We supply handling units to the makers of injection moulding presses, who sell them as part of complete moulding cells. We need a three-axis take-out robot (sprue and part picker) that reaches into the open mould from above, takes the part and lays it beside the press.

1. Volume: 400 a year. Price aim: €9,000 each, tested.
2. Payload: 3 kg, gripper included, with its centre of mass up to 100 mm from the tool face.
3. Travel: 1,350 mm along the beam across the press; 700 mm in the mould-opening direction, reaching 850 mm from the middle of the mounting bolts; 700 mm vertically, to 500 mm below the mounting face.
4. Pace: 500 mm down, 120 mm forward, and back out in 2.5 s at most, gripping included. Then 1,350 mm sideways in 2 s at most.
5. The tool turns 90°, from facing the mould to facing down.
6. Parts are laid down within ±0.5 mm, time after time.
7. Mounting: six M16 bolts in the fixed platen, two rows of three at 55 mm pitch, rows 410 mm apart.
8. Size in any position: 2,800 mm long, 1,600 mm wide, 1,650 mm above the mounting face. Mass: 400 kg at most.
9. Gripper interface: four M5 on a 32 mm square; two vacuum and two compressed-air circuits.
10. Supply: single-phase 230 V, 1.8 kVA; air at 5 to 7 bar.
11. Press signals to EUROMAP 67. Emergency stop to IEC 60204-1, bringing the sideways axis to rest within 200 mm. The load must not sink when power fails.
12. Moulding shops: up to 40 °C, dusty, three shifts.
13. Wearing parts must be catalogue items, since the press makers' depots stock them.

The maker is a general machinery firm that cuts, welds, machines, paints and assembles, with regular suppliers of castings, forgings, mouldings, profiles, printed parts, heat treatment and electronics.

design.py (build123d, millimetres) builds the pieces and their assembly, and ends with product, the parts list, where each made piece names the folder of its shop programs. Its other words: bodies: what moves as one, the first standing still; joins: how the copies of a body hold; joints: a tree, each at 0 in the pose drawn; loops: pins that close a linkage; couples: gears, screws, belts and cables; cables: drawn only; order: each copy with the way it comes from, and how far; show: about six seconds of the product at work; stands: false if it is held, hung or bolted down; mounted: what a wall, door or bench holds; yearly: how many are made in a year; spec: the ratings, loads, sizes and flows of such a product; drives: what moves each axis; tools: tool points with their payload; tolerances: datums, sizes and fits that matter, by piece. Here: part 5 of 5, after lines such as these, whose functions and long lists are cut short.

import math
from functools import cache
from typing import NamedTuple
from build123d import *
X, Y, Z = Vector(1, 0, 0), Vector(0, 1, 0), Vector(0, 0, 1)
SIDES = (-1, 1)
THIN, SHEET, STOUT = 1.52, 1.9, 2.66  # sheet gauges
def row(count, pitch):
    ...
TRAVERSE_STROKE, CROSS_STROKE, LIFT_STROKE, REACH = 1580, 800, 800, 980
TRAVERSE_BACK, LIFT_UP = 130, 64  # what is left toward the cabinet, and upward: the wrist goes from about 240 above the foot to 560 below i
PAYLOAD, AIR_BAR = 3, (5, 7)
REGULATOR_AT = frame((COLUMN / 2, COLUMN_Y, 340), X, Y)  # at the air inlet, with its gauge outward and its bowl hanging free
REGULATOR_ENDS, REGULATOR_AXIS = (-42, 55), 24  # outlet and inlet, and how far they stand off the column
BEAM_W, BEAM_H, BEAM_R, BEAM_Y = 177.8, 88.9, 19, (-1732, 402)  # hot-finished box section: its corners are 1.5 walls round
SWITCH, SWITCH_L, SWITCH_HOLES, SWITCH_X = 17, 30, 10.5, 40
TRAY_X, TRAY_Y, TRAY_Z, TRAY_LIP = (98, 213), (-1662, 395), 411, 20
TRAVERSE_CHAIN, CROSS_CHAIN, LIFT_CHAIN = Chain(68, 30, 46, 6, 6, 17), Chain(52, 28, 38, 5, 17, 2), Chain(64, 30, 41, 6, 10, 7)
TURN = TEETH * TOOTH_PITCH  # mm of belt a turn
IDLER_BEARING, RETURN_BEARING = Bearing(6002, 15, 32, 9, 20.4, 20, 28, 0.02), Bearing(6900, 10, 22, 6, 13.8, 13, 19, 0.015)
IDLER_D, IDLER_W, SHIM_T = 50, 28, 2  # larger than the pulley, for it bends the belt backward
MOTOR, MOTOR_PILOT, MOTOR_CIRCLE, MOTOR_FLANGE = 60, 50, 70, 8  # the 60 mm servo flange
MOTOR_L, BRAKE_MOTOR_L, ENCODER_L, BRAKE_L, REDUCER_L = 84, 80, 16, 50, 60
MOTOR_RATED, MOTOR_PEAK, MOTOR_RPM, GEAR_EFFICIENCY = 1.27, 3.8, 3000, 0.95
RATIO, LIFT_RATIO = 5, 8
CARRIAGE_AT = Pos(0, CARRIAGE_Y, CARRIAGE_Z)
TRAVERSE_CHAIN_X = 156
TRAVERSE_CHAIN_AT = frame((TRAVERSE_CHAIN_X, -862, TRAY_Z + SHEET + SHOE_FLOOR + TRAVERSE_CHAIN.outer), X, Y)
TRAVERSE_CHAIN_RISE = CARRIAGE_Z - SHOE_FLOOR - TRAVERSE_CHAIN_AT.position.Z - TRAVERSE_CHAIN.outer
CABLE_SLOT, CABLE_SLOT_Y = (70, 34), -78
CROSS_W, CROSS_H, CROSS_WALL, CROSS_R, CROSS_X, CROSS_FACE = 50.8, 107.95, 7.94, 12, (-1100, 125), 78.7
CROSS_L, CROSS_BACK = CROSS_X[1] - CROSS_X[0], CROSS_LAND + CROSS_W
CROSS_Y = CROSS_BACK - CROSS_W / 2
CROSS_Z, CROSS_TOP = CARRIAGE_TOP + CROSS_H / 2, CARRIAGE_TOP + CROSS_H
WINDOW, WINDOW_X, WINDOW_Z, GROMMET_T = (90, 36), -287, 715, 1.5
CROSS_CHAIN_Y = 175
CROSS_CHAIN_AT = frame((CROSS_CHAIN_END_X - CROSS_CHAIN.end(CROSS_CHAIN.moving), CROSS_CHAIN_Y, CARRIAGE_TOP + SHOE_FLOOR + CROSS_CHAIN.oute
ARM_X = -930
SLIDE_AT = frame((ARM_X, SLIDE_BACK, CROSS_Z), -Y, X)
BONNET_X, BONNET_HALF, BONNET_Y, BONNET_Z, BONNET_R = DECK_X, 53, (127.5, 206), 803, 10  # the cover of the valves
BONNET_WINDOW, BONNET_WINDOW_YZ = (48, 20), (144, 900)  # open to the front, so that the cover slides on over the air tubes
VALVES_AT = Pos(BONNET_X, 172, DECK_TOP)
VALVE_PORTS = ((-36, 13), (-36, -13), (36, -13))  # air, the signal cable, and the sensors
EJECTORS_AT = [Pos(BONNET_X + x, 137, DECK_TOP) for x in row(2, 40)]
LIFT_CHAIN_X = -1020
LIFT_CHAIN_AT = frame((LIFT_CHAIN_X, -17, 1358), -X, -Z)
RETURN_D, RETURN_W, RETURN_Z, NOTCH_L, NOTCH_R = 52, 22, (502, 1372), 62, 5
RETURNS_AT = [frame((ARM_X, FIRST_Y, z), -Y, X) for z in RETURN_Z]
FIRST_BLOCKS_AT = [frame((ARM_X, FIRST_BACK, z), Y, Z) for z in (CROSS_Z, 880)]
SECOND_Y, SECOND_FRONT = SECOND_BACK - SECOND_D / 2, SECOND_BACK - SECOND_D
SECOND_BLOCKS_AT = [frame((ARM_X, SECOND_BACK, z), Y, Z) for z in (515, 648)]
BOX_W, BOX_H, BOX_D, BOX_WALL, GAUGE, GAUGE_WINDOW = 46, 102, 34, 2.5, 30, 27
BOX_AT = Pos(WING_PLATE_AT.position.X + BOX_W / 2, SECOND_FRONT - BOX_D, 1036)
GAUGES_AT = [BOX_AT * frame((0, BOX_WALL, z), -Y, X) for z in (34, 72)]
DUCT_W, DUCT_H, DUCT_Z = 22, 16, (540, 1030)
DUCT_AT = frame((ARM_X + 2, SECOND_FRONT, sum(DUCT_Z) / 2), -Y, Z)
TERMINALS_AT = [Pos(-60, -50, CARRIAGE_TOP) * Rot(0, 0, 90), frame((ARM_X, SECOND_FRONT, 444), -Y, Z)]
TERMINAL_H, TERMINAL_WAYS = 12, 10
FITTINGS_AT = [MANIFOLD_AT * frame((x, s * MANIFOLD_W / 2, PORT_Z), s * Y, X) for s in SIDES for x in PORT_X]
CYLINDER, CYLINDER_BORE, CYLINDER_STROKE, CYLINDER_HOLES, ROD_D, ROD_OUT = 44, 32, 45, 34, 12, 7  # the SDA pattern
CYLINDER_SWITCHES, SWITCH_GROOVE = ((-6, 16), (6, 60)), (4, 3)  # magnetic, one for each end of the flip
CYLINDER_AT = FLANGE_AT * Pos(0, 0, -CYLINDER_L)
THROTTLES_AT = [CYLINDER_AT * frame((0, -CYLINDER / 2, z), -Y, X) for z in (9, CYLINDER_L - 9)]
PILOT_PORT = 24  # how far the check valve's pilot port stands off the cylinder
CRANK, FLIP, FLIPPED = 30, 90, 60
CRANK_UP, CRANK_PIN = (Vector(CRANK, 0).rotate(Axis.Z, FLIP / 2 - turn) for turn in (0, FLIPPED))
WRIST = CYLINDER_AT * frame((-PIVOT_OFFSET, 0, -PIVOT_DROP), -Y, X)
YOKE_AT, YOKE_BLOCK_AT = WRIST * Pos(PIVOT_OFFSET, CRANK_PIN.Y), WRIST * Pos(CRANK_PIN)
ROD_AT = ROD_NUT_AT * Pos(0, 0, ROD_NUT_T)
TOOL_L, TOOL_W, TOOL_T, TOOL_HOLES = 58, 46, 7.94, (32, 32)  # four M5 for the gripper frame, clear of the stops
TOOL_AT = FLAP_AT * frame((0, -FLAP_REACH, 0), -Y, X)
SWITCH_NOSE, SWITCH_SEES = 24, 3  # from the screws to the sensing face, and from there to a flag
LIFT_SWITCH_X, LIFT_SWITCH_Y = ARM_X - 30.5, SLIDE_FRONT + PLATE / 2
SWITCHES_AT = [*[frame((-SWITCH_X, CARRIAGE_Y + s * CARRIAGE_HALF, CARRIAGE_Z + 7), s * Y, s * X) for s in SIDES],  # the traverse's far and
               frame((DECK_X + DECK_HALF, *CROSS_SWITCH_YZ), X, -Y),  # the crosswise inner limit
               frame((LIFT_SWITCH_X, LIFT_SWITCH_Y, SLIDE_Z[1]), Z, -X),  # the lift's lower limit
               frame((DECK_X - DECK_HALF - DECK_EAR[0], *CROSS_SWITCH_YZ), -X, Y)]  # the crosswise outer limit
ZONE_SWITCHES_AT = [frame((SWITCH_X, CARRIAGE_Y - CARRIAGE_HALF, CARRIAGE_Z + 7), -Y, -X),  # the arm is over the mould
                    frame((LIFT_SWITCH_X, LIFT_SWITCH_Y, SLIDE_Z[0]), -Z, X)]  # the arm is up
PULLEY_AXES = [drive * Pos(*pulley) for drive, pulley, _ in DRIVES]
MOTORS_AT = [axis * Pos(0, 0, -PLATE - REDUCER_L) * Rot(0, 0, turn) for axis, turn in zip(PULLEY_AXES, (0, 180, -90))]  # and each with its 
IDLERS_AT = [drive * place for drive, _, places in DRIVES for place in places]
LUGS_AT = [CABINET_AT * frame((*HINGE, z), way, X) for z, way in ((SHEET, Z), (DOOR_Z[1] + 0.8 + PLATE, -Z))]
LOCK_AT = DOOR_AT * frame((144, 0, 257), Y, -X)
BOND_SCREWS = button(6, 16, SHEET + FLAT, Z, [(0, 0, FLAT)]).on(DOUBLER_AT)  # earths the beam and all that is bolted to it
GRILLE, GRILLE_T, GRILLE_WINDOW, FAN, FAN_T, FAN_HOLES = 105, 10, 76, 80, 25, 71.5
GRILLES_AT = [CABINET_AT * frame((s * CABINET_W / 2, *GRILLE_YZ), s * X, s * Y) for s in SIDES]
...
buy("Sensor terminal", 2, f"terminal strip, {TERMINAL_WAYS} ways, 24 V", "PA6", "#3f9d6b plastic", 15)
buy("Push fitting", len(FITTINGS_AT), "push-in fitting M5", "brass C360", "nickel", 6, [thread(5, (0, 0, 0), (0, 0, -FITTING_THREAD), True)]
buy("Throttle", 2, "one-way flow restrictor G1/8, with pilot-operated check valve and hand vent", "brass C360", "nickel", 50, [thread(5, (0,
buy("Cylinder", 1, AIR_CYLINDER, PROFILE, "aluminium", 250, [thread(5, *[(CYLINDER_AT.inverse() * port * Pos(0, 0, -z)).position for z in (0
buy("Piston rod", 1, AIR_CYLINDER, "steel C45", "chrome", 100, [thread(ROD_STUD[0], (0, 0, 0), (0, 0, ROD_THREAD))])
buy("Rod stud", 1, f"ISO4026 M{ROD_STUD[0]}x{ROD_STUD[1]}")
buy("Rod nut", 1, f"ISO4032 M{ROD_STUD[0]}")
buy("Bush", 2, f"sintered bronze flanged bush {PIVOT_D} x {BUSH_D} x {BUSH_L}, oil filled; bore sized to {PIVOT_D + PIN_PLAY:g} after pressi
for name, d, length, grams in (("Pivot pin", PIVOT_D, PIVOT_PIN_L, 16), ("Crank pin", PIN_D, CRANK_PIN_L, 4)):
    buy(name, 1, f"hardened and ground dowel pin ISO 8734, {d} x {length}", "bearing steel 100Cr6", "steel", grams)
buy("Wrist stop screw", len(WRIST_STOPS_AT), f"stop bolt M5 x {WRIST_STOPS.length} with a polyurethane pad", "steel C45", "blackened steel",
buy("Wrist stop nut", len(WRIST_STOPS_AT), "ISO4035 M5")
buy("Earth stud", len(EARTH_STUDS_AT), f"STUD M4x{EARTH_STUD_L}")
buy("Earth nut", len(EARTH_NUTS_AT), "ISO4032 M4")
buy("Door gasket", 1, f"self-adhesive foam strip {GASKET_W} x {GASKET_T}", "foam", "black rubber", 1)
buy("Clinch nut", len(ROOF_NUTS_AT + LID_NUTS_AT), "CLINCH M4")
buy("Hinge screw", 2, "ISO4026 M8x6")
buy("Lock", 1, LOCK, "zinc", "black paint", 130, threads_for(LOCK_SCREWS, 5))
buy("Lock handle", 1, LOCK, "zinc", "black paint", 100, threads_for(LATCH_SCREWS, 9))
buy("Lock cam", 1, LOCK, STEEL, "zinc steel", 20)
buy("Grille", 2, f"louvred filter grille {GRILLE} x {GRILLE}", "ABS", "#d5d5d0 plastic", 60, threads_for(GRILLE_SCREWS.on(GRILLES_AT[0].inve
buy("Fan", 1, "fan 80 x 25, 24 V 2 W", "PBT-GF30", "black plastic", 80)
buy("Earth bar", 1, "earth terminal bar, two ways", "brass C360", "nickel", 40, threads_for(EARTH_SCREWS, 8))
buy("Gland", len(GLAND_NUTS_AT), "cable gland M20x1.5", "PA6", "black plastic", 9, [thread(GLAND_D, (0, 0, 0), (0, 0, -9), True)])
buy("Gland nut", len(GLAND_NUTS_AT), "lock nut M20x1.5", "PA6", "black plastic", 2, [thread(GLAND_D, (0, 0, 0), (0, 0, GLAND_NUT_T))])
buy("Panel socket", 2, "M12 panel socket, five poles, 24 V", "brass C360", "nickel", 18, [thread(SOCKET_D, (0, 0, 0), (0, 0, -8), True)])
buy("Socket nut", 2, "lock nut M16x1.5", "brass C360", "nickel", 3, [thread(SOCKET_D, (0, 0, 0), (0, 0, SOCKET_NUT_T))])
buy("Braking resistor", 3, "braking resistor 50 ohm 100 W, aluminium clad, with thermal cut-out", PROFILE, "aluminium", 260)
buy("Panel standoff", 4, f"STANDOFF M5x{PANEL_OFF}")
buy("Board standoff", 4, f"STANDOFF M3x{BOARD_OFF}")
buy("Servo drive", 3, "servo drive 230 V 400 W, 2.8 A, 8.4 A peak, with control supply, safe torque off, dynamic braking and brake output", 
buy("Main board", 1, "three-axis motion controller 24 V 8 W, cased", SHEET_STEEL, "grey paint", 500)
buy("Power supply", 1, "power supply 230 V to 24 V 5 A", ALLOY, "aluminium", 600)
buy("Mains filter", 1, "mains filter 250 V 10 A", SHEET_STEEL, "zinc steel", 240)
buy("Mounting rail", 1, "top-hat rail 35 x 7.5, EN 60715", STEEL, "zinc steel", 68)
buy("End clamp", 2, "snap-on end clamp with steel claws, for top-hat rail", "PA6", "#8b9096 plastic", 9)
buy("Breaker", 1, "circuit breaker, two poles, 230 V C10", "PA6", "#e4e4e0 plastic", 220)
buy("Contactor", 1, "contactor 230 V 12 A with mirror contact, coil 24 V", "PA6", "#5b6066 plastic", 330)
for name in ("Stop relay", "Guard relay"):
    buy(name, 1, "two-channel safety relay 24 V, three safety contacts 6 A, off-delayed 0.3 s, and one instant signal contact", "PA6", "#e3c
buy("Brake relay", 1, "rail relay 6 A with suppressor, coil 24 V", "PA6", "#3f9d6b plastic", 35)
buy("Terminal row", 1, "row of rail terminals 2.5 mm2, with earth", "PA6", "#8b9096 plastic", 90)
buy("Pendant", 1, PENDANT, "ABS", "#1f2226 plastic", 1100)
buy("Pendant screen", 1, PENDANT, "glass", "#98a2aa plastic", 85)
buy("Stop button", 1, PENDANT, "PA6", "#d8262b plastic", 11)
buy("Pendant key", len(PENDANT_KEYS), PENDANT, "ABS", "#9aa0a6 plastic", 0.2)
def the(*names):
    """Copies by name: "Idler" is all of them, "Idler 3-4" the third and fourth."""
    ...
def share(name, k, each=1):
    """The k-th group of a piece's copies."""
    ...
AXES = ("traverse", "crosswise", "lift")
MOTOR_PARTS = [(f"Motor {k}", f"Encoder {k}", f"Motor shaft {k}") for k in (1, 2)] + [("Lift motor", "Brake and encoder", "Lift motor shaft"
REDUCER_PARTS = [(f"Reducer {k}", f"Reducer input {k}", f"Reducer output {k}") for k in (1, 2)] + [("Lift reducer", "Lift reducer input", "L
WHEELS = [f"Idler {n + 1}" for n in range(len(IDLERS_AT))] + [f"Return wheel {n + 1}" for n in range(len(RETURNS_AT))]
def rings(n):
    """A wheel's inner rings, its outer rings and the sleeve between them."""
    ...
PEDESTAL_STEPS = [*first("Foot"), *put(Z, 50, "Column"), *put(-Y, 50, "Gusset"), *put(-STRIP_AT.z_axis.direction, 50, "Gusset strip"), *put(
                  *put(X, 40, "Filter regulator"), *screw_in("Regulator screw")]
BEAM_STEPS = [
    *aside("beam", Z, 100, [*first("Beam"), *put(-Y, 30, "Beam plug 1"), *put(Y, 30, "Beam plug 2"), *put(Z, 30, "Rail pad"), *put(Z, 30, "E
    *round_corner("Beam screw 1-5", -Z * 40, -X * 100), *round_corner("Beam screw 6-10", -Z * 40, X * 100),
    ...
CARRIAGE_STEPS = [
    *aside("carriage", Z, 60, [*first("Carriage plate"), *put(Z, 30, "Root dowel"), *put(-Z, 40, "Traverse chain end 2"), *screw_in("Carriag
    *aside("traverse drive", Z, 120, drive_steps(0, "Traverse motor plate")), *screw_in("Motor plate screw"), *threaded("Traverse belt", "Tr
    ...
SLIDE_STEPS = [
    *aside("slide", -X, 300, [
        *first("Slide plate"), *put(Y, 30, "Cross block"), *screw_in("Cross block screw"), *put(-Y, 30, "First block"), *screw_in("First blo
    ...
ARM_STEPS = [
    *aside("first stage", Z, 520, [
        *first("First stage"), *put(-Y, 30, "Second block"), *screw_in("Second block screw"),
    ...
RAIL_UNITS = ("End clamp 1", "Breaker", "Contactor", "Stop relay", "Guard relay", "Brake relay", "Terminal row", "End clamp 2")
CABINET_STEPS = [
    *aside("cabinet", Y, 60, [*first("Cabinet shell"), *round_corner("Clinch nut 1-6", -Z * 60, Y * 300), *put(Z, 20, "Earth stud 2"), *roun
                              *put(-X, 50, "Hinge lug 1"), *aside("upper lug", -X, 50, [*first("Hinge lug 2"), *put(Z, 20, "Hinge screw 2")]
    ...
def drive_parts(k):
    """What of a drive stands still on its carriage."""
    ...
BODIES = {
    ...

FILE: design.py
    "carriage": the(*drive_parts(0), "Traverse block", "Traverse block screw", "Carriage plate", "Traverse motor plate", "Motor plate screw", "Traverse belt loop", "Traverse chain",
                    "Traverse chain end 2", "Carriage chain screw", "Carriage striker", "Sensor terminal 1", "Terminal screw 1-2", "Hood", "Hood screw", "Limit switch 1-2",
                    "Zone switch 1", "Switch screw 1-4", "Switch screw 11-12", "Cross beam", "Cross cap", "Root screw", "Cross rail", "Cross rail screw", "Buffer block", "Buffer block screw",
                    "Buffer 3-4", "Belt anchor", "Anchor screw", "Short clamp", "Short clamp screw", "Cross belt", "Cross tray", "Cross tray screw", "Cross chain end 1", "Cross chain screw",
                    "Cross flag", "Cross flag screw", "Outer flag", "Outer flag screw", "End anchor screw", "Anchor cover", "Anchor cover screw",
                    "Cross take-up", "Jack lug", "Cross jack screw", "Root dowel", "Grommet"),
    "slide": the(*drive_parts(1), *drive_parts(2), "Slide plate", "Cross block", "Cross block screw", "First block", "First block screw", "Striker", "Striker screw", "Buffer 5-6", "Buffer riser",
                 "Limit switch 3-5", "Zone switch 2", "Switch screw 5-10", "Switch screw 13-14", "Cross motor plate", "Deck screw", "Cross belt loop", "Chain step", "Step screw", "Cross chain", "Cross chain end 2", "Step chain screw",
                 "Valve island", "Valve screw", "Ejector", "Ejector screw", "Valve cover", "Valve cover screw", "Spacer", "Spacer pin", "Spacer screw", "Lift motor plate", "Lift belt loop", "Lift cover",
                 "Lift cover screw", "Chain post", "Post screw", "Lift chain", "Lift chain end 1", "Post chain screw", "Slide clamp", "Slide clamp screw", "Long clamp 1", "Long clamp screw 1-8"),
    "first stage": the("First stage", "First rail", "First rail screw", "Second block", "Second block screw", "Return pin", "Inner ring", "Return sleeve", "Shim", "Doubling belt", "End plate",
                       "End plate screw", "Stop finger", "Finger screw", "Belt grip", "Grip screw", "Grip cover", "Grip cover screw", "Lift belt", "Arm flag", "Low flag", "Arm flag screw",
                       "Tension pin", "Tension screw"),
    "second stage": the("Second stage", "Second rail", "Second rail screw", "Stage clamp", "Stage clamp screw", "Long clamp 2", "Long clamp screw 9-16", "Chain plate", "Chain plate screw", "Lift chain end 2",
                        "Plate chain screw", "Switch box", "Box screw", "Vacuum switch", "Duct", "Duct screw", "Sensor terminal 2", "Terminal screw 3-4", "Manifold", "Manifold screw",
                        "Push fitting", "Arm foot", "Arm foot screw", "Wrist flange", "Flange screw", "Cylinder", "Tie screw", "Throttle", "Cheek", "Bush", "Wrist stop screw", "Wrist stop nut"),
    "flap": the("Flap", "Pivot pin", "Crank pin", "Tool plate", "Tool plate screw"),
    "yoke block": the("Yoke block"),
    "rod": the("Piston rod", "Rod stud", "Rod nut", "Yoke"),
    "door": the("Door", "Lock", "Lock screw", "Earth stud 1", "Earth nut 1"),
    "handle": the("Lock handle", "Lock cam", "Cam screw"),
}


def slide(name, on, moves, at, way, start, stroke):
    return {"name": name, "type": "slide", "on": on, "moves": moves, "at": xyz(at.position), "axis": xyz(way), "range": [start, start + stroke]}


def hinge(name, on, at, way=1, moves=None, **more):
    return {"name": name, "type": "hinge", "on": on, "moves": moves or name, "at": xyz(at.position), "axis": xyz(way * at.z_axis.direction), **more}


JOINTS = [
    slide("traverse", "frame", "carriage", CARRIAGE_AT, -Y, -TRAVERSE_BACK, TRAVERSE_STROKE),
    slide("crosswise", "carriage", "slide", SLIDE_AT, X, -REACH - ARM_X, CROSS_STROKE),
    slide("lift", "slide", "first stage", FIRST_BLOCKS_AT[0], -Z, -LIFT_UP / 2, LIFT_STROKE / 2),
    slide("telescope", "first stage", "second stage", SECOND_BLOCKS_AT[0], -Z, -LIFT_UP / 2, LIFT_STROKE / 2),
    hinge("wrist", "second stage", WRIST, -1, "flap", range=[-FLIPPED, FLIP - FLIPPED]),
    slide("piston", "second stage", "rod", ROD_AT, -Z, round(CRANK_PIN.Y - CRANK_UP.Y, 2), round(2 * CRANK_UP.Y, 2)),
    slide("yoke block", "rod", "yoke block", YOKE_BLOCK_AT, X, round(CRANK_UP.X - CRANK_PIN.X, 2), round(CRANK - CRANK_UP.X, 2)),
    hinge("door", "frame", LUGS_AT[0], range=[0, 90], after={"handle": 90}, holds_by="hand"),
    hinge("handle", "door", LOCK_AT, -1, range=[0, 90], holds_by=the("Lock cam", "Door stop")),
]
COUPLES = [{"follows": "telescope", "drive": "lift", "ratio": 1, "between": the("Stage clamp", "Slide clamp"), "belt": "Doubling belt-1"}]
DRIVEN = []
for k, (axis, on, belt, ratio) in enumerate(zip(AXES, ("carriage", "slide", "slide"), ("Traverse belt", "Cross belt", "Lift belt"), (RATIO, RATIO, LIFT_RATIO))):
    BODIES[f"{axis} pulley"] = the(REDUCER_PARTS[k][2], *[share(name, k) for name in ("Key", "Pulley", "End washer", "Pulley screw")])
    BODIES[f"{axis} rotor"] = the(MOTOR_PARTS[k][2], REDUCER_PARTS[k][1], share("Hub screw", k))
    JOINTS += [hinge(f"{axis} pulley", on, PULLEY_AXES[k]), hinge(f"{axis} rotor", on, MOTORS_AT[k])]
    COUPLES += [{"follows": f"{axis} pulley", "drive": axis, "ratio": 360 / TURN, "between": the(share("Pulley", k), belt), "belt": f"{belt} loop-1"},
                {"follows": f"{axis} rotor", "drive": f"{axis} pulley", "ratio": ratio, "between": the(*REDUCER_PARTS[k][1:]), "unit": True}]
    for n in (2 * k, 2 * k + 1):
        BODIES[f"idler {n + 1}"] = the(WHEELS[n], rings(n)[1])
        JOINTS.append(hinge(f"idler {n + 1}", on, IDLERS_AT[n], -1))
        # An idler rolls on the belt's back like a wheel on a road, and so turns against the pulley.
        COUPLES.append({"follows": f"idler {n + 1}", "drive": axis, "ratio": round(360 / math.pi / IDLER_D, 3), "between": the(WHEELS[n], belt), "friction": True})
    pull = ratio * GEAR_EFFICIENCY * 2000 * math.pi / TURN  # N of belt pull for each N m of the motor
    DRIVEN.append({"joint": axis, "by": the(*MOTOR_PARTS[k][::2]), "rated": round(MOTOR_RATED * pull), "peak": round(MOTOR_PEAK * pull), "speed": round(MOTOR_RPM / 60 / ratio * TURN),
                   "brake": axis == "lift"})
for k, place in enumerate(RETURNS_AT):
    BODIES[f"return wheel {k + 1}"] = the(share("Return wheel", k), rings(len(IDLERS_AT) + k)[1])
    JOINTS.append(hinge(f"return wheel {k + 1}", "first stage", place))
COUPLES.append({"follows": "return wheel 2", "drive": "return wheel 1", "between": the("Return wheel 2", "Return wheel 1"), "belt": "Doubling belt-1"})
# The wrist is rated where it is weakest: on the rod's side of the piston, at either end of the flip, less a twentieth for friction. Rated is at 5 bar, peak at 7.
WRIST_TORQUES = [round(0.95 * bar / 10 * math.pi / 4 * (CYLINDER_BORE**2 - ROD_D**2) * CRANK_UP.X / 1000, 1) for bar in AIR_BAR]
DRIVEN.append({"joint": "wrist", "by": the("Cylinder", "Piston rod"), "rated": WRIST_TORQUES[0], "peak": WRIST_TORQUES[1], "speed": 200})

JOINS = [
    *[[a, b, "weld"] for firsts, seconds in (("Column", "Foot"), ("Column", "Top plate"), ("Gusset", "Column 1"), ("Gusset", "Top plate"), ("Gusset", "Gusset strip"), ("Beam plug", "Beam"),
                                             ("Rail pad", "Beam"), ("End pad", "Beam"), ("Cross cap", "Cross beam"), ("Jack lug", "Cross beam"), ("Side panel", "Cabinet shell"), ("Door frame", "Cabinet shell"),
                                             ("Door frame", "Side panel"), ("Door stop", "Side panel 2"), ("Hinge lug", "Side panel 1")) for a in the(firsts) for b in the(seconds)],
    *[[ring, *the(wheel), "press"] for n, wheel in enumerate(WHEELS) for ring in the(rings(n)[1])],
    *[[a, b, "press"] for firsts, seconds in (("Return pin", "First stage"), ("Bush 1", "Cheek 1"), ("Bush 2", "Cheek 2"), ("Pivot pin", "Flap"), ("Crank pin", "Flap"),
                                              ("Root dowel", "Carriage plate"), ("Grommet", "Cross beam"), ("Clinch nut 1-6", "Cabinet shell"), ("Clinch nut 7-10", "Roof box"), ("Spacer pin 1", "Spacer 1"),
                                              ("Spacer pin 2", "Spacer 2"), ("Earth stud 1", "Door"), ("Earth stud 2", "Cabinet shell"), ("Earth stud 3", "Roof box"), ("Earth stud 4", "Roof lid"),
                                              ("Panel standoff", "Cabinet shell"), ("Board standoff", "Panel")) for a in the(firsts) for b in the(seconds)],
    *[[*the(motor[2], reducer[1]), "clamp"] for motor, reducer in zip(MOTOR_PARTS, REDUCER_PARTS)],
    *[[unit, "Mounting rail-1", "snap"] for unit in the(*RAIL_UNITS)],
    *[[tie, "Tray-1", "tie"] for tie in the("Cable tie")],
    ["Door gasket-1", "Door stop-1", "glue"],
    *[[*the(belt), jaw, "clamp"] for belt, jaws in (("Traverse belt", "Jaw plate"), ("Cross belt", "Short clamp"), ("Cross belt", "Anchor cover"), ("Lift belt", "Grip cover")) for jaw in the(jaws)],
]


# ================================================================ cables and air tubes
def cable(d, colour, *corners, radius=None):
    """Runs through corners (body, point) or (body, point, radius), each one rounded."""
    spots, through = [Vector(c[1]) for c in corners], []
    ways = [(b - a).normalized() for a, b in zip(spots, spots[1:])]
    room = [(b - a).length * (0.98 if k in (0, len(ways) - 1) else 0.49) for k, (a, b) in enumerate(zip(spots, spots[1:]))]
    for k, (a, b) in enumerate(zip(ways, ways[1:]), 1):
        r = corners[k][2] if len(corners[k]) == 3 else radius or 4 * d
        reach = min(max(r * math.tan(math.radians(a.get_angle(b)) / 2), d), room[k - 1], room[k])
        through += [[corners[k][0], xyz(spots[k] - a * reach), xyz(a)], [corners[k][0], xyz(spots[k] + b * reach), xyz(b)]]
    return {"d": d, "finish": f"{colour} rubber", "through": [[corners[0][0], xyz(spots[0]), xyz(ways[0])], *through, [corners[-1][0], xyz(spots[-1]), xyz(ways[-1])]]}


def on(body, *points, radius=None):
    return [(body, p, radius) if radius else (body, p) for p in points]


def lane(body, at, chain, across, out=0, rise=0):
    """A cable's place in a chain, from the fixed end to the moving end."""
    r = chain.radius + out
    bend = [(p.X * r / chain.radius, p.Y * r / chain.radius, r) for p in chain_pivots(chain)[chain.fixed:chain.fixed + chain.bend]]
    runs = [(chain.end(chain.fixed), -r), *bend, *([(chain.end(1), r), (chain.end(chain.moving - 1), r + rise)] if rise else [])]
    return [(body, (at * Pos(x, y, across)).position, *more) for x, y, *more in runs]


def socket(at, unit, plugs, k):
    return (at * Pos(0, row(plugs, unit.h / plugs)[k], unit.d + 2)).position


def clamp_screw(at, unit, side, x=0):
    return (at * Pos(x, side * (unit.h / 2 - 6), 0.7 * unit.d)).position


LOOM_Y = BEAM_Y[1] + 225  # the wires' plane behind the door


def to_loom(point, lead=0):
    return on("frame", point, (point.X, LOOM_Y + lead, point.Z))


def wire(d, colour, a, b, lead=0):
    return cable(d, colour, *to_loom(a, lead), *to_loom(b, lead)[::-1])


def out_of(gland, source, y):
    x, _, z = GLANDS_AT[gland].position
    return to_loom(source, 2 * gland) + on("frame", (x, LOOM_Y + 2 * gland, z), (x, y, z))


def to_carriage(across, out, top):
    """Along the tray, through the traverse chain and up into the hood."""
    x, z = TRAVERSE_CHAIN_X + across, TRAY_Z + 25 - out
    run = lane("carriage", TRAVERSE_CHAIN_AT, TRAVERSE_CHAIN, across, out, TRAVERSE_CHAIN_RISE)
    return [*on("frame", (x, 40, z + 48), (x, -125, z), radius=400), ("frame", run[0][1] + Y * 30), *run[1:],
            *on("carriage", (x, CABLE_SLOT_Y + 2 - out, run[-1][1].Z), (x, CABLE_SLOT_Y + 2 - out, top))]


def from_cabinet(gland, source, across, out, top):
    y = 209 + 7 * gland
    return out_of(gland, source, y) + on("frame", (TRAVERSE_CHAIN_X + across, y, TRAY_Z + 65 - out), radius=50) + to_carriage(across, out, top)


def to_slide(column, level, y, out):
    """Into the crosswise beam's open end, out of its window, through its chain and up beside the valve cover."""
    inside, z, x = CROSS_Y + 7 * column, WINDOW_Z + 10 * level, WINDOW_X + 14 * column
    run = lane("slide", CROSS_CHAIN_AT, CROSS_CHAIN, CROSS_CHAIN_Y - y, out)
    return [*on("carriage", (CROSS_X[1] + 50 + 8 * column, inside, z), (x + 20, inside, z), (x - 45, y, z - 8), run[0][1] + X * 30), *run[1:],
            ("slide", (-1003 - 0.7 * out, y, run[-1][1].Z))]


def to_wrist(k, source, x, y, z):
    """From the valves through the lift chain, the switch box and the duct."""
    across, level = 6.5 * (3 - k), BONNET_WINDOW_YZ[1] + 5
    run = lane("slide", LIFT_CHAIN_AT, LIFT_CHAIN, across)
    lane_x, window_y = LIFT_CHAIN_X - across, BONNET_WINDOW_YZ[0] + 19 - 4.4 * k
    return [*on("slide", source, (source.X, source.Y, level), (BONNET_X - BONNET_HALF + 12, window_y, level), (lane_x, window_y, level), (lane_x, run[0][1].Y, level)), *run[1:],
            *on("second stage", (lane_x, run[-1][1].Y, z), (ARM_X - 40, y, z)), *on("second stage", (DUCT_AT.position.X + x, y, z), (DUCT_AT.position.X + x, y, DUCT_Z[0] - 8), radius=12)]


def motor_sockets(k):
    """Where the power cable and the encoder cable end on a motor."""
    length, end = (BRAKE_MOTOR_L, BRAKE_L) if k == 2 else (MOTOR_L, ENCODER_L)
    return [(MOTORS_AT[k] * Pos(0, MOTOR / 2 + 10, z)).position for z in (11 - length, 8 - length - end)]


# Supply: 230 V, 8 A single phase through gland 1, breaker C10 and mains filter. The contactor feeds the three drives' power stages (2.8 A, 8.4 A peak each); their control supply is taken ahead of it.
# 24 V, 5 A from the power supply through the terminal row: main board, pendant, both safety relays, relay board, valves (5 x 1 W), switches and the lift brake (7 W); the fan hangs on the supply itself.
# Traverse, crosswise and lift motor: drives 1 to 3, each by a power cable 4 x 0.75 mm2 (the lift's has two more cores for its brake) and an encoder cable; each drive has a resistor on the roof.
# The press's cable (EUROMAP 67) comes through gland 2 and the pendant's through gland 3. Their safety cores part there and are hard-wired, two channels each, past every board:
# - stop relay: in each channel the press's emergency stop lies in series with a contact of the pendant's button. Guard relay: the press's two guard contacts;
# - the safety contacts of both relays lie in series, in three paths: the contactor's coil, the drives' safe torque off, and the brake's 24 V. The contactor's mirror contact is in both reset loops;
# - the button's other two contacts go through the terminal row to the press, and stop it;
# - stop category 1 (IEC 60204-1): each relay's signal contact reports at once to the main board, which ramps the traverse and crosswise axes to rest in 0.15 s and the lift in 0.2 s. The safety contacts open after 0.3 s, whatever the board does.
# Brake: its 24 V passes the safety contacts and then the brake relay, which drive 3 pulls in only while it holds the arm. It falls on a stop, an open guard, an alarm, servo off and loss of power.
# The relay board carries only the cycle's signals. The traverse is referenced on the zone switch. Inside the press the arm goes down only with that switch on and the mould open,
# and the mould is released only if the arm's switch is on or the traverse has left the press.
# One signal cable (24 V, CAN bus and three switches: 7 cores) reaches the carriage's terminal. Supply and bus go on to the valve island, whose node works the valves and reads the slide's four switches,
# and through an 8-core cable to the arm's terminal the two vacuum switches, the two wrist switches and two sensors of the gripper. The pressure switch plugs into the first panel socket.
# Air, 5 to 7 bar: dump valve and filter regulator on the rear column, then the blue tube to the valve island; two valves feed the ejectors, two the grippers, one the wrist. A tee in each vacuum tube leads to its switch, and one in each of the wrist's tubes to the other's check valve.
# Earth: the mains cable's core goes to the terminal row, which bonds the zinc-plated panel, the earth bar, the beam, and the studs of cabinet, door, roof box and lid, on faces that are kept free of paint.
DRIVE_SOCKETS = [[socket(at, AMPLIFIER, 4, k) for k in range(4)] for at in AMPLIFIERS_AT]  # motor, encoder, command, supply
BOARD_SOCKETS = [socket(CONTROLLER_AT, CONTROLLER, 5, k) for k in range(5)]
MOTOR_SOCKETS = [motor_sockets(k) for k in range(3)]
HUB, ARM_HUB = [(at * Pos(0, 0, TERMINAL_H)).position for at in TERMINALS_AT]
BOX_LANE = BOX_AT.position.X + (BOX_W / 2 - BOX_WALL + GAUGE / 2) / 2  # between the vacuum switches and the wall
VALVE_TOPS = [VALVES_AT.position + Vector(x, -10, 56) for x in row(5, 12.5)]
ISLAND_AIR, ISLAND_SIGNAL, ISLAND_SENSORS = [VALVES_AT.position + Vector(x, y, 24) for x, y in VALVE_PORTS]
EJECTOR_TOPS = [at.position + Z * 54 for at in EJECTORS_AT]
RELAY_BOARD_PLUGS = [(BOARD_AT * Pos(x, y, BOARD_T + 14)).position for x, y in ((-40, 37), (16, 37), (-19, -37), (32, -37))]  # supply, main board, to and from the press
AIR_OUT, AIR_IN = [(REGULATOR_AT * Pos(x, 0, REGULATOR_AXIS)).position for x in REGULATOR_ENDS]
STOP_IN, STOP_OUT, GUARD_IN, GUARD_OUT = ([clamp_screw(at, STOP_RELAY, side, x) for x in row(2, 11)] for at in (STOP_RELAY_AT, GUARD_RELAY_AT) for side in (1, -1))  # a screw for each channel
BRAKE_COIL, BRAKE_CONTACT = (clamp_screw(BRAKE_RELAY_AT, BRAKE_RELAY, side) for side in (1, -1))
EARTH_CLAMP, STOP_CLAMPS = clamp_screw(TERMINAL_ROW_AT, TERMINAL_ROW, -1, 16.5), [clamp_screw(TERMINAL_ROW_AT, TERMINAL_ROW, -1, x) for x in (-16.5, -5.5)]
STUD_TIPS = [(at * Pos(0, 0, EARTH_STUD_L)).position for at in EARTH_STUDS_AT]
LOW_VOLTS, BLUE, GREY, EARTH, RED, YELLOW = clamp_screw(TERMINAL_ROW_AT, TERMINAL_ROW, 1), "#1e9fd0", "#59606a", "#9bbf2e", "#c0281e", "#e3c322"
CABLES = [
    *[cable(6.5, colour, *from_cabinet(5 + n, DRIVE_SOCKETS[0][n], 6 + 12 * n, 6, 785), *on("carriage", MOTOR_SOCKETS[0][n] + Z * 45, MOTOR_SOCKETS[0][n])) for n, colour in enumerate(("black", GREY))],
    *[cable(6.5, colour, *from_cabinet(7 + n, DRIVE_SOCKETS[1][n], 12 * n - 18, 6, 754), *on("carriage", (140 + 12 * n, 20, 754)), *to_slide(2 * n - 1, 1, 175 + 3 * n, 5.5 - 11 * n),
            *on("slide", (-1007 + 8 * n, 175 + 3 * n, MOTOR_SOCKETS[1][n].Z), MOTOR_SOCKETS[1][n] + Y * 35, MOTOR_SOCKETS[1][n])) for n, colour in enumerate(("black", GREY))],
    *[cable(6.5, colour, *from_cabinet(9 - 5 * n, DRIVE_SOCKETS[2][n], 12 * n - 18, -6, 746), *on("carriage", (140 + 12 * n, 20, 746)), *to_slide(2 * n - 1, 0, 161 + 29 * n, 5.5),
            *on("slide", *[(-1014, 171 + 28 * n, z) for z in (870, 953)], MOTOR_SOCKETS[2][n] + Z * 45, MOTOR_SOCKETS[2][n])) for n, colour in enumerate(("black", GREY))],
    cable(6.5, GREY, *from_cabinet(3, BOARD_SOCKETS[0], 6, -6, 755), *on("carriage", (-20, -72, 755), HUB + Vector(0, -10, 50), HUB - Y * 10)),
    cable(6.5, GREY, *on("carriage", HUB + Y * 12, HUB + Vector(0, 12, 95), (120, 45, 770)), *to_slide(-1, -1, 169, -5.5),
          *on("slide", (-1009, 108, 873), (-983, 118, 897), ISLAND_SIGNAL + Z * 42, ISLAND_SIGNAL)),
    cable(8, BLUE, *on("frame", AIR_IN + Vector(20, 110, -50), AIR_IN + Y * 50, AIR_IN)),
    cable(8, BLUE, *on("frame", AIR_OUT, AIR_OUT - Y * 80, (185, -10, 385)), *on("frame", (255, 280, 335), (255, 350, 470), (215, 130, 545), radius=200), *to_carriage(18, -6, 765),
          *on("carriage", (205, -20, 765), (205, 60, 750)), *to_slide(1, -1, 161, -5.5),
          *on("slide", (-1001, 131, 884), (-985, 156, 905), ISLAND_AIR + Z * 37, ISLAND_AIR)),
    *[cable(4, BLUE, *on("slide", valve, valve + Z * 14, top + Vector(22, 0, 16), top + Vector(22, 0, -34), top + Vector(9, 0, -34))) for valve, top in zip(VALVE_TOPS[2:4], EJECTOR_TOPS)],
    *[cable(4, colour, *on("second stage", (DUCT_AT.position.X + 4.4 * k - 6.6, SECOND_FRONT - 12, 1039 + 4.2 * k), *[(x, SECOND_FRONT - 24 + 6 * k, z) for x, z in (
        (BOX_LANE, 1048), (BOX_LANE, at.position.Z - 4), (at.position.X + GAUGE / 2, at.position.Z + 6))])) for k, (colour, at) in enumerate(zip(("#2fae6a", BLUE), GAUGES_AT))],
    cable(3, "black", *on("frame", AIR_OUT + Vector(0, 11, 13), AIR_OUT + Vector(0, 11, 58), (88, 366, 398), (92, 366, 452), SOCKETS_AT[0].position - Y * 34, SOCKETS_AT[0].position - Y * 14)),
    *[wire(3, GREY, at.position + Y * 8, BOARD_SOCKETS[0], -34) for at in SOCKETS_AT],
    *[cable(4, colour, *to_wrist(k, source, 4.4 * k - 6.6, SECOND_FRONT - 12, 1039 + 4.2 * k),
            *on("second stage", (port.X, port.Y - 8, 480), (port.X, port.Y - 8, 430), port + Z * 22, port + Z * 4))
      for k, (colour, source, port) in enumerate(zip(("#2fae6a", BLUE, "#e5cf3a", "#e8ecee"), (*EJECTOR_TOPS, *VALVE_TOPS[:2]), [f.position for f in FITTINGS_AT[4:]]))],

    *[cable(4, BLUE, *to_wrist(4 + k, VALVE_TOPS[4] + Y * 14 * k, 5 * k, SECOND_FRONT - 6.5, 1041 + 5 * k),
            *on("second stage", (ARM_X + 22 + 5 * k, SECOND_FRONT - 16, 480), (ARM_X + 27 + 5 * k, SECOND_FRONT - 22, 345), port + Vector(70 - 12 * k, 0, 35), port + X * (62 - 12 * k), port + X * 17, radius=30))
      for k, port in enumerate([(at * Pos(0, 0, 8)).position for at in THROTTLES_AT])],
    *[cable(4, BLUE, *on("second stage", (source * Pos(x, 0, 8)).position, *[(target * Pos(along, 0, PILOT_PORT)).position for along in (x, 17)]))
      for x, source, target in zip((40, 30), THROTTLES_AT, THROTTLES_AT[::-1])],  # the check valves' pilots
    cable(4, "black", *to_wrist(6, ISLAND_SENSORS, -5, SECOND_FRONT - 6.5, 1051), *on("second stage", ARM_HUB + Vector(0, 2, 19))),
    *[cable(3, "black", *on("second stage", ARM_HUB + Vector(9, 4, y), ARM_HUB + Vector(28, 4, y), (ARM_X + 40, SECOND_Y + y, 330), (ARM_X + 75, SECOND_Y + y, 305),
                            *[CYLINDER_AT.position + Vector(x, y, z) for x in (70, CYLINDER / 2 + 4)], radius=25)) for y, z in CYLINDER_SWITCHES],
    *[cable(2.5, "black", *on("second stage", *[(x, SECOND_FRONT - 7 - 4 * k, z) for x, z in ((at.position.X + GAUGE / 2, at.position.Z + 10), (BOX_LANE, at.position.Z), (BOX_LANE, 1062))],
                              (BOX_LANE, SECOND_FRONT - 3.5, 1048), (BOX_LANE, SECOND_FRONT - 3.5, DUCT_Z[0] - 8), ARM_HUB + Vector(5, 6, 16))) for k, at in enumerate(GAUGES_AT)],
    *[cable(3, "black", *on("carriage", *[(at * Pos(0, y, z)).position for y, z in ((SWITCH_NOSE - SWITCH_L, 9), (-17, 9), (-17, -8))], *way, (-80, HUB.Y + y, HUB.Z + 12), HUB + Y * y))
      for at, y, way in ((SWITCHES_AT[0], -5, [(-SWITCH_X, -110, 673)]), (ZONE_SWITCHES_AT[0], 0, [(0, -143, 675), (-20, -110, 675)]),
                         (SWITCHES_AT[1], 5, [(-SWITCH_X, CROSS_BACK + 3, 700), (-15, CROSS_BACK + 3, CROSS_TOP + 5), (-15, 60, CROSS_TOP + 5)]))],
    cable(3, "black", *on("slide", *[(SWITCHES_AT[2] * Pos(0, y, SWITCH / 2)).position for y in (SWITCH_NOSE - SWITCH_L, -28)], (-904, 108, 858), ISLAND_SENSORS + Z * 12, ISLAND_SENSORS)),
    cable(3, "black", *on("slide", (LIFT_SWITCH_X - SWITCH / 2, 50, 921), (-980, 50, 921), (-980, 100, 912), (-983, 135, 890), ISLAND_SIGNAL + Vector(-4, 0, 30), ISLAND_SIGNAL)),
    cable(3, "black", *on("slide", *[(SWITCHES_AT[4] * Pos(0, y, SWITCH / 2)).position for y in (SWITCH_NOSE - SWITCH_L, -17)], (-1010, 85, 834), (-1006, 100, 860), (-984, 116, 862),
                          ISLAND_SIGNAL + Vector(-5, 0, 18), ISLAND_SIGNAL)),
    cable(3, "black", *on("slide", *[(ZONE_SWITCHES_AT[1] * Pos(0, y, SWITCH / 2)).position for y in (SWITCH_NOSE - SWITCH_L, -17)], (LIFT_SWITCH_X, 64, 630), (-1012, 48, 630),
                          (-1012, 48, 856), (-1010, 70, 856), (-984, 112, 866), ISLAND_SIGNAL + Vector(-5, 0, 18), ISLAND_SIGNAL)),
    cable(7, "black", *out_of(2, BOARD_SOCKETS[1], 345), *on("frame", (130, 335, 445), (250, 200, 460), (245, 195, 300), (140, 170, 120), (75, 0, 100), (-60, 0, 215), (-140, 0, 130),
                                                              (-100, 0, 20), (40, 0, 40), (120, 20, 195), (215, 140, 130), (140, 85, 30), (85, -20, 165), (165, -150, 55), (215, -290, 8),
                                                              (215, -418, 16), radius=200), *on("frame", (PENDANT_AT * Pos(PENDANT_W / 2 + 34, *PENDANT_PLUG)).position)),
    cable(9, "black", *out_of(0, clamp_screw(BREAKER_AT, BREAKER, -1), 200), *on("frame", (150, 190, 510), (245, 240, 520), (250, 345, 420), (235, 260, 335), (140, 130, 350), radius=200)),
    cable(9, GREY, *out_of(1, RELAY_BOARD_PLUGS[2], 330), *on("frame", (-85, 290, 400), (-30, 240, 360), (30, 230, 390), radius=100)),
    cable(5, GREY, *out_of(1, RELAY_BOARD_PLUGS[3], BEAM_Y[1])),
    wire(6, "black", clamp_screw(BREAKER_AT, BREAKER, 1), socket(FILTER_AT, FILTER, 2, 1), -30),
    wire(6, "black", socket(FILTER_AT, FILTER, 2, 0), clamp_screw(CONTACTOR_AT, CONTACTOR, -1), -38),
    wire(6, "black", socket(FILTER_AT, FILTER, 2, 0), socket(SUPPLY_AT, SUPPLY, 2, 0), -22),
    wire(4, "#2f5fb0", socket(SUPPLY_AT, SUPPLY, 2, 1), LOW_VOLTS, -14),
    *[wire(3, "#2f5fb0", LOW_VOLTS, end, -8) for end in (BOARD_SOCKETS[4], STOP_IN[1], GUARD_IN[1], RELAY_BOARD_PLUGS[0])],
    *[cable(2, YELLOW, *out_of(gland, end, BEAM_Y[1])) for gland, ends in ((1, (*STOP_IN, *GUARD_IN, *STOP_CLAMPS)), (2, (*STOP_IN, *STOP_CLAMPS))) for end in ends],  # the safety cores
    *[wire(2, RED, a, b, -100) for a, b in zip(STOP_OUT, GUARD_OUT)],
    wire(3, RED, GUARD_OUT[0], clamp_screw(CONTACTOR_AT, CONTACTOR, -1, 16), -70),  # the contactor's coil
    *[wire(2, RED, clamp_screw(CONTACTOR_AT, CONTACTOR, 1, 16), end, -90) for end in (STOP_IN[0], GUARD_IN[0])],  # its mirror contact
    *[wire(3, RED, GUARD_OUT[1], sockets_of[2], -16) for sockets_of in DRIVE_SOCKETS],  # safe torque off
    *[wire(2, GREY, end, BOARD_SOCKETS[4], -36) for end in (STOP_OUT[0], GUARD_OUT[0])],  # the signal contacts
    wire(3, RED, GUARD_OUT[1], BRAKE_CONTACT, -90),
    wire(3, GREY, DRIVE_SOCKETS[2][2], BRAKE_COIL, -26),
    cable(3, RED, *out_of(9, BRAKE_CONTACT, BEAM_Y[1])),  # into the lift's power cable
    *[wire(4, "black", socket(FILTER_AT, FILTER, 2, 0), sockets_of[3], -6) for sockets_of in DRIVE_SOCKETS],  # the control supply
    wire(5, GREY, BOARD_SOCKETS[2], RELAY_BOARD_PLUGS[1], -80),
    *[wire(6, "black", clamp_screw(CONTACTOR_AT, CONTACTOR, 1), sockets_of[3], -12) for sockets_of in DRIVE_SOCKETS],
    *[wire(5, GREY, BOARD_SOCKETS[3], sockets_of[2], -20) for sockets_of in DRIVE_SOCKETS],
    *[wire(2, colour, socket(SUPPLY_AT, SUPPLY, 2, 1) + X * s * 4, (GRILLES_AT[1] * Pos(FAN / 2, s * 2 - 20, -SHEET - FAN_T / 2)).position, -4) for s, colour in zip(SIDES, (RED, "black"))],
    cable(3, EARTH, *out_of(0, EARTH_CLAMP, BEAM_Y[1])),
    cable(4, EARTH, *to_loom(EARTH_CLAMP, -40), *on("frame", *[(EARTH_BARS_AT[1] * Pos(-16, 0, z)).position for z in (-40, -SHEET - 2)])),
    cable(4, EARTH, *on("frame", *[(EARTH_BARS_AT[1] * Pos(16, 0, z)).position for z in (-SHEET - 2, -40)], (-150, LOOM_Y - 30, 425), (-185, LOOM_Y + 20, 450)),
          *on("door", *[EARTH_STUDS_AT[0].position + Vector(0, y, SHEET + 2) for y in (-20, -3)])),
    cable(4, EARTH, *to_loom(EARTH_CLAMP, -50), *on("frame", (-18, LOOM_Y - 50, 455), *[BOND_SCREWS.seats[0].position + Vector(x, 5, z) for x, z in ((-18, -110), (-18, -30), (-3, -3))])),
    cable(4, EARTH, *to_loom(EARTH_CLAMP, 10), *on("frame", STUD_TIPS[1] - Z * 40, STUD_TIPS[1])),
    cable(4, EARTH, *to_loom(EARTH_CLAMP, 16), *on("frame", (150, LOOM_Y + 16, 815), *[(ROOF_GLAND_AT * Pos(3.2, 0, z)).position for z in (-40, 44)], STUD_TIPS[2] + Z * 34, STUD_TIPS[2])),
    cable(4, EARTH, *on("frame", STUD_TIPS[2], STUD_TIPS[2] + Vector(14, 0, 14), STUD_TIPS[3] + Vector(42, 0, -22), STUD_TIPS[3] - Z * 20, STUD_TIPS[3])),
    *[cable(4, "#e8ecee", *to_loom(sockets_of[3], -24), *on("frame", (sockets_of[3].X, LOOM_Y - 24, 815), *[(ROOF_GLAND_AT * Rot(0, 0, 90 * (1 - k)) * Pos(-3.2, 0, z)).position for z in (-40, 52)],
                                                             *[(at * Pos(x, 0, 10)).position for x in (92, 67.5)])) for k, (sockets_of, at) in enumerate(zip(DRIVE_SOCKETS, RESISTORS_AT))],
]

TOLERANCES = {
    **{name: {"features": [{"at": [0, 0, z - s * bearing.w / 2], "size": "JS7"} for s, z in zip(SIDES, ends)]}  # the bearing seats
       for name, bearing, ends in (("Idler", IDLER_BEARING, (SHIM_T, SHIM_T + IDLER_W)), ("Return wheel", RETURN_BEARING, both(RETURN_W)))},
    "together": [["Cross beam", "Carriage plate"]],  # the root dowels' holes
}


product = {
    "name": "Three-axis servo take-out robot with telescopic arm",
    "yearly": 400,
    "pieces": PIECES,
    "bodies": BODIES,
    "joins": JOINS,
    "joints": JOINTS,
    "loops": [{"between": ["yoke block", "flap"], "at": xyz(YOKE_BLOCK_AT.position), "axis": xyz(Y)}],
    "couples": COUPLES,
    "drives": DRIVEN,
    "tools": [{"on": "Tool plate-1", "at": xyz((TOOL_AT * Pos(0, 0, TOOL_T)).position), "payload_kg": PAYLOAD}],
    "cables": CABLES,
    "tolerances": TOLERANCES,
    "order": PEDESTAL_STEPS + BEAM_STEPS + CARRIAGE_STEPS + SLIDE_STEPS + ARM_STEPS + CABINET_STEPS,
    "show": [
        {"move": {"crosswise": 300, "wrist": 30}, "seconds": 0.7},
        {"move": {"lift": 110}, "seconds": 0.5},
        {"move": {"crosswise": 180}, "seconds": 0.4},
        {"move": {"crosswise": 300}, "seconds": 0.4},
        {"move": {"lift": 0}, "seconds": 0.5},
        {"move": {"traverse": 750}, "seconds": 1.1},
        {"move": {"wrist": -60, "lift": 70}, "seconds": 0.7},
        {"move": {"lift": 0}, "seconds": 0.4},
        {"move": {"traverse": 0, "crosswise": 0, "wrist": 0}, "seconds": 1.3},
    ],
    "stands": False,
    "mounted": ["Foot-1"],
    "spec": {"grams": 360000, "size": [2514, 1416, 1482], "volts": 230, "watts": 1800},
}
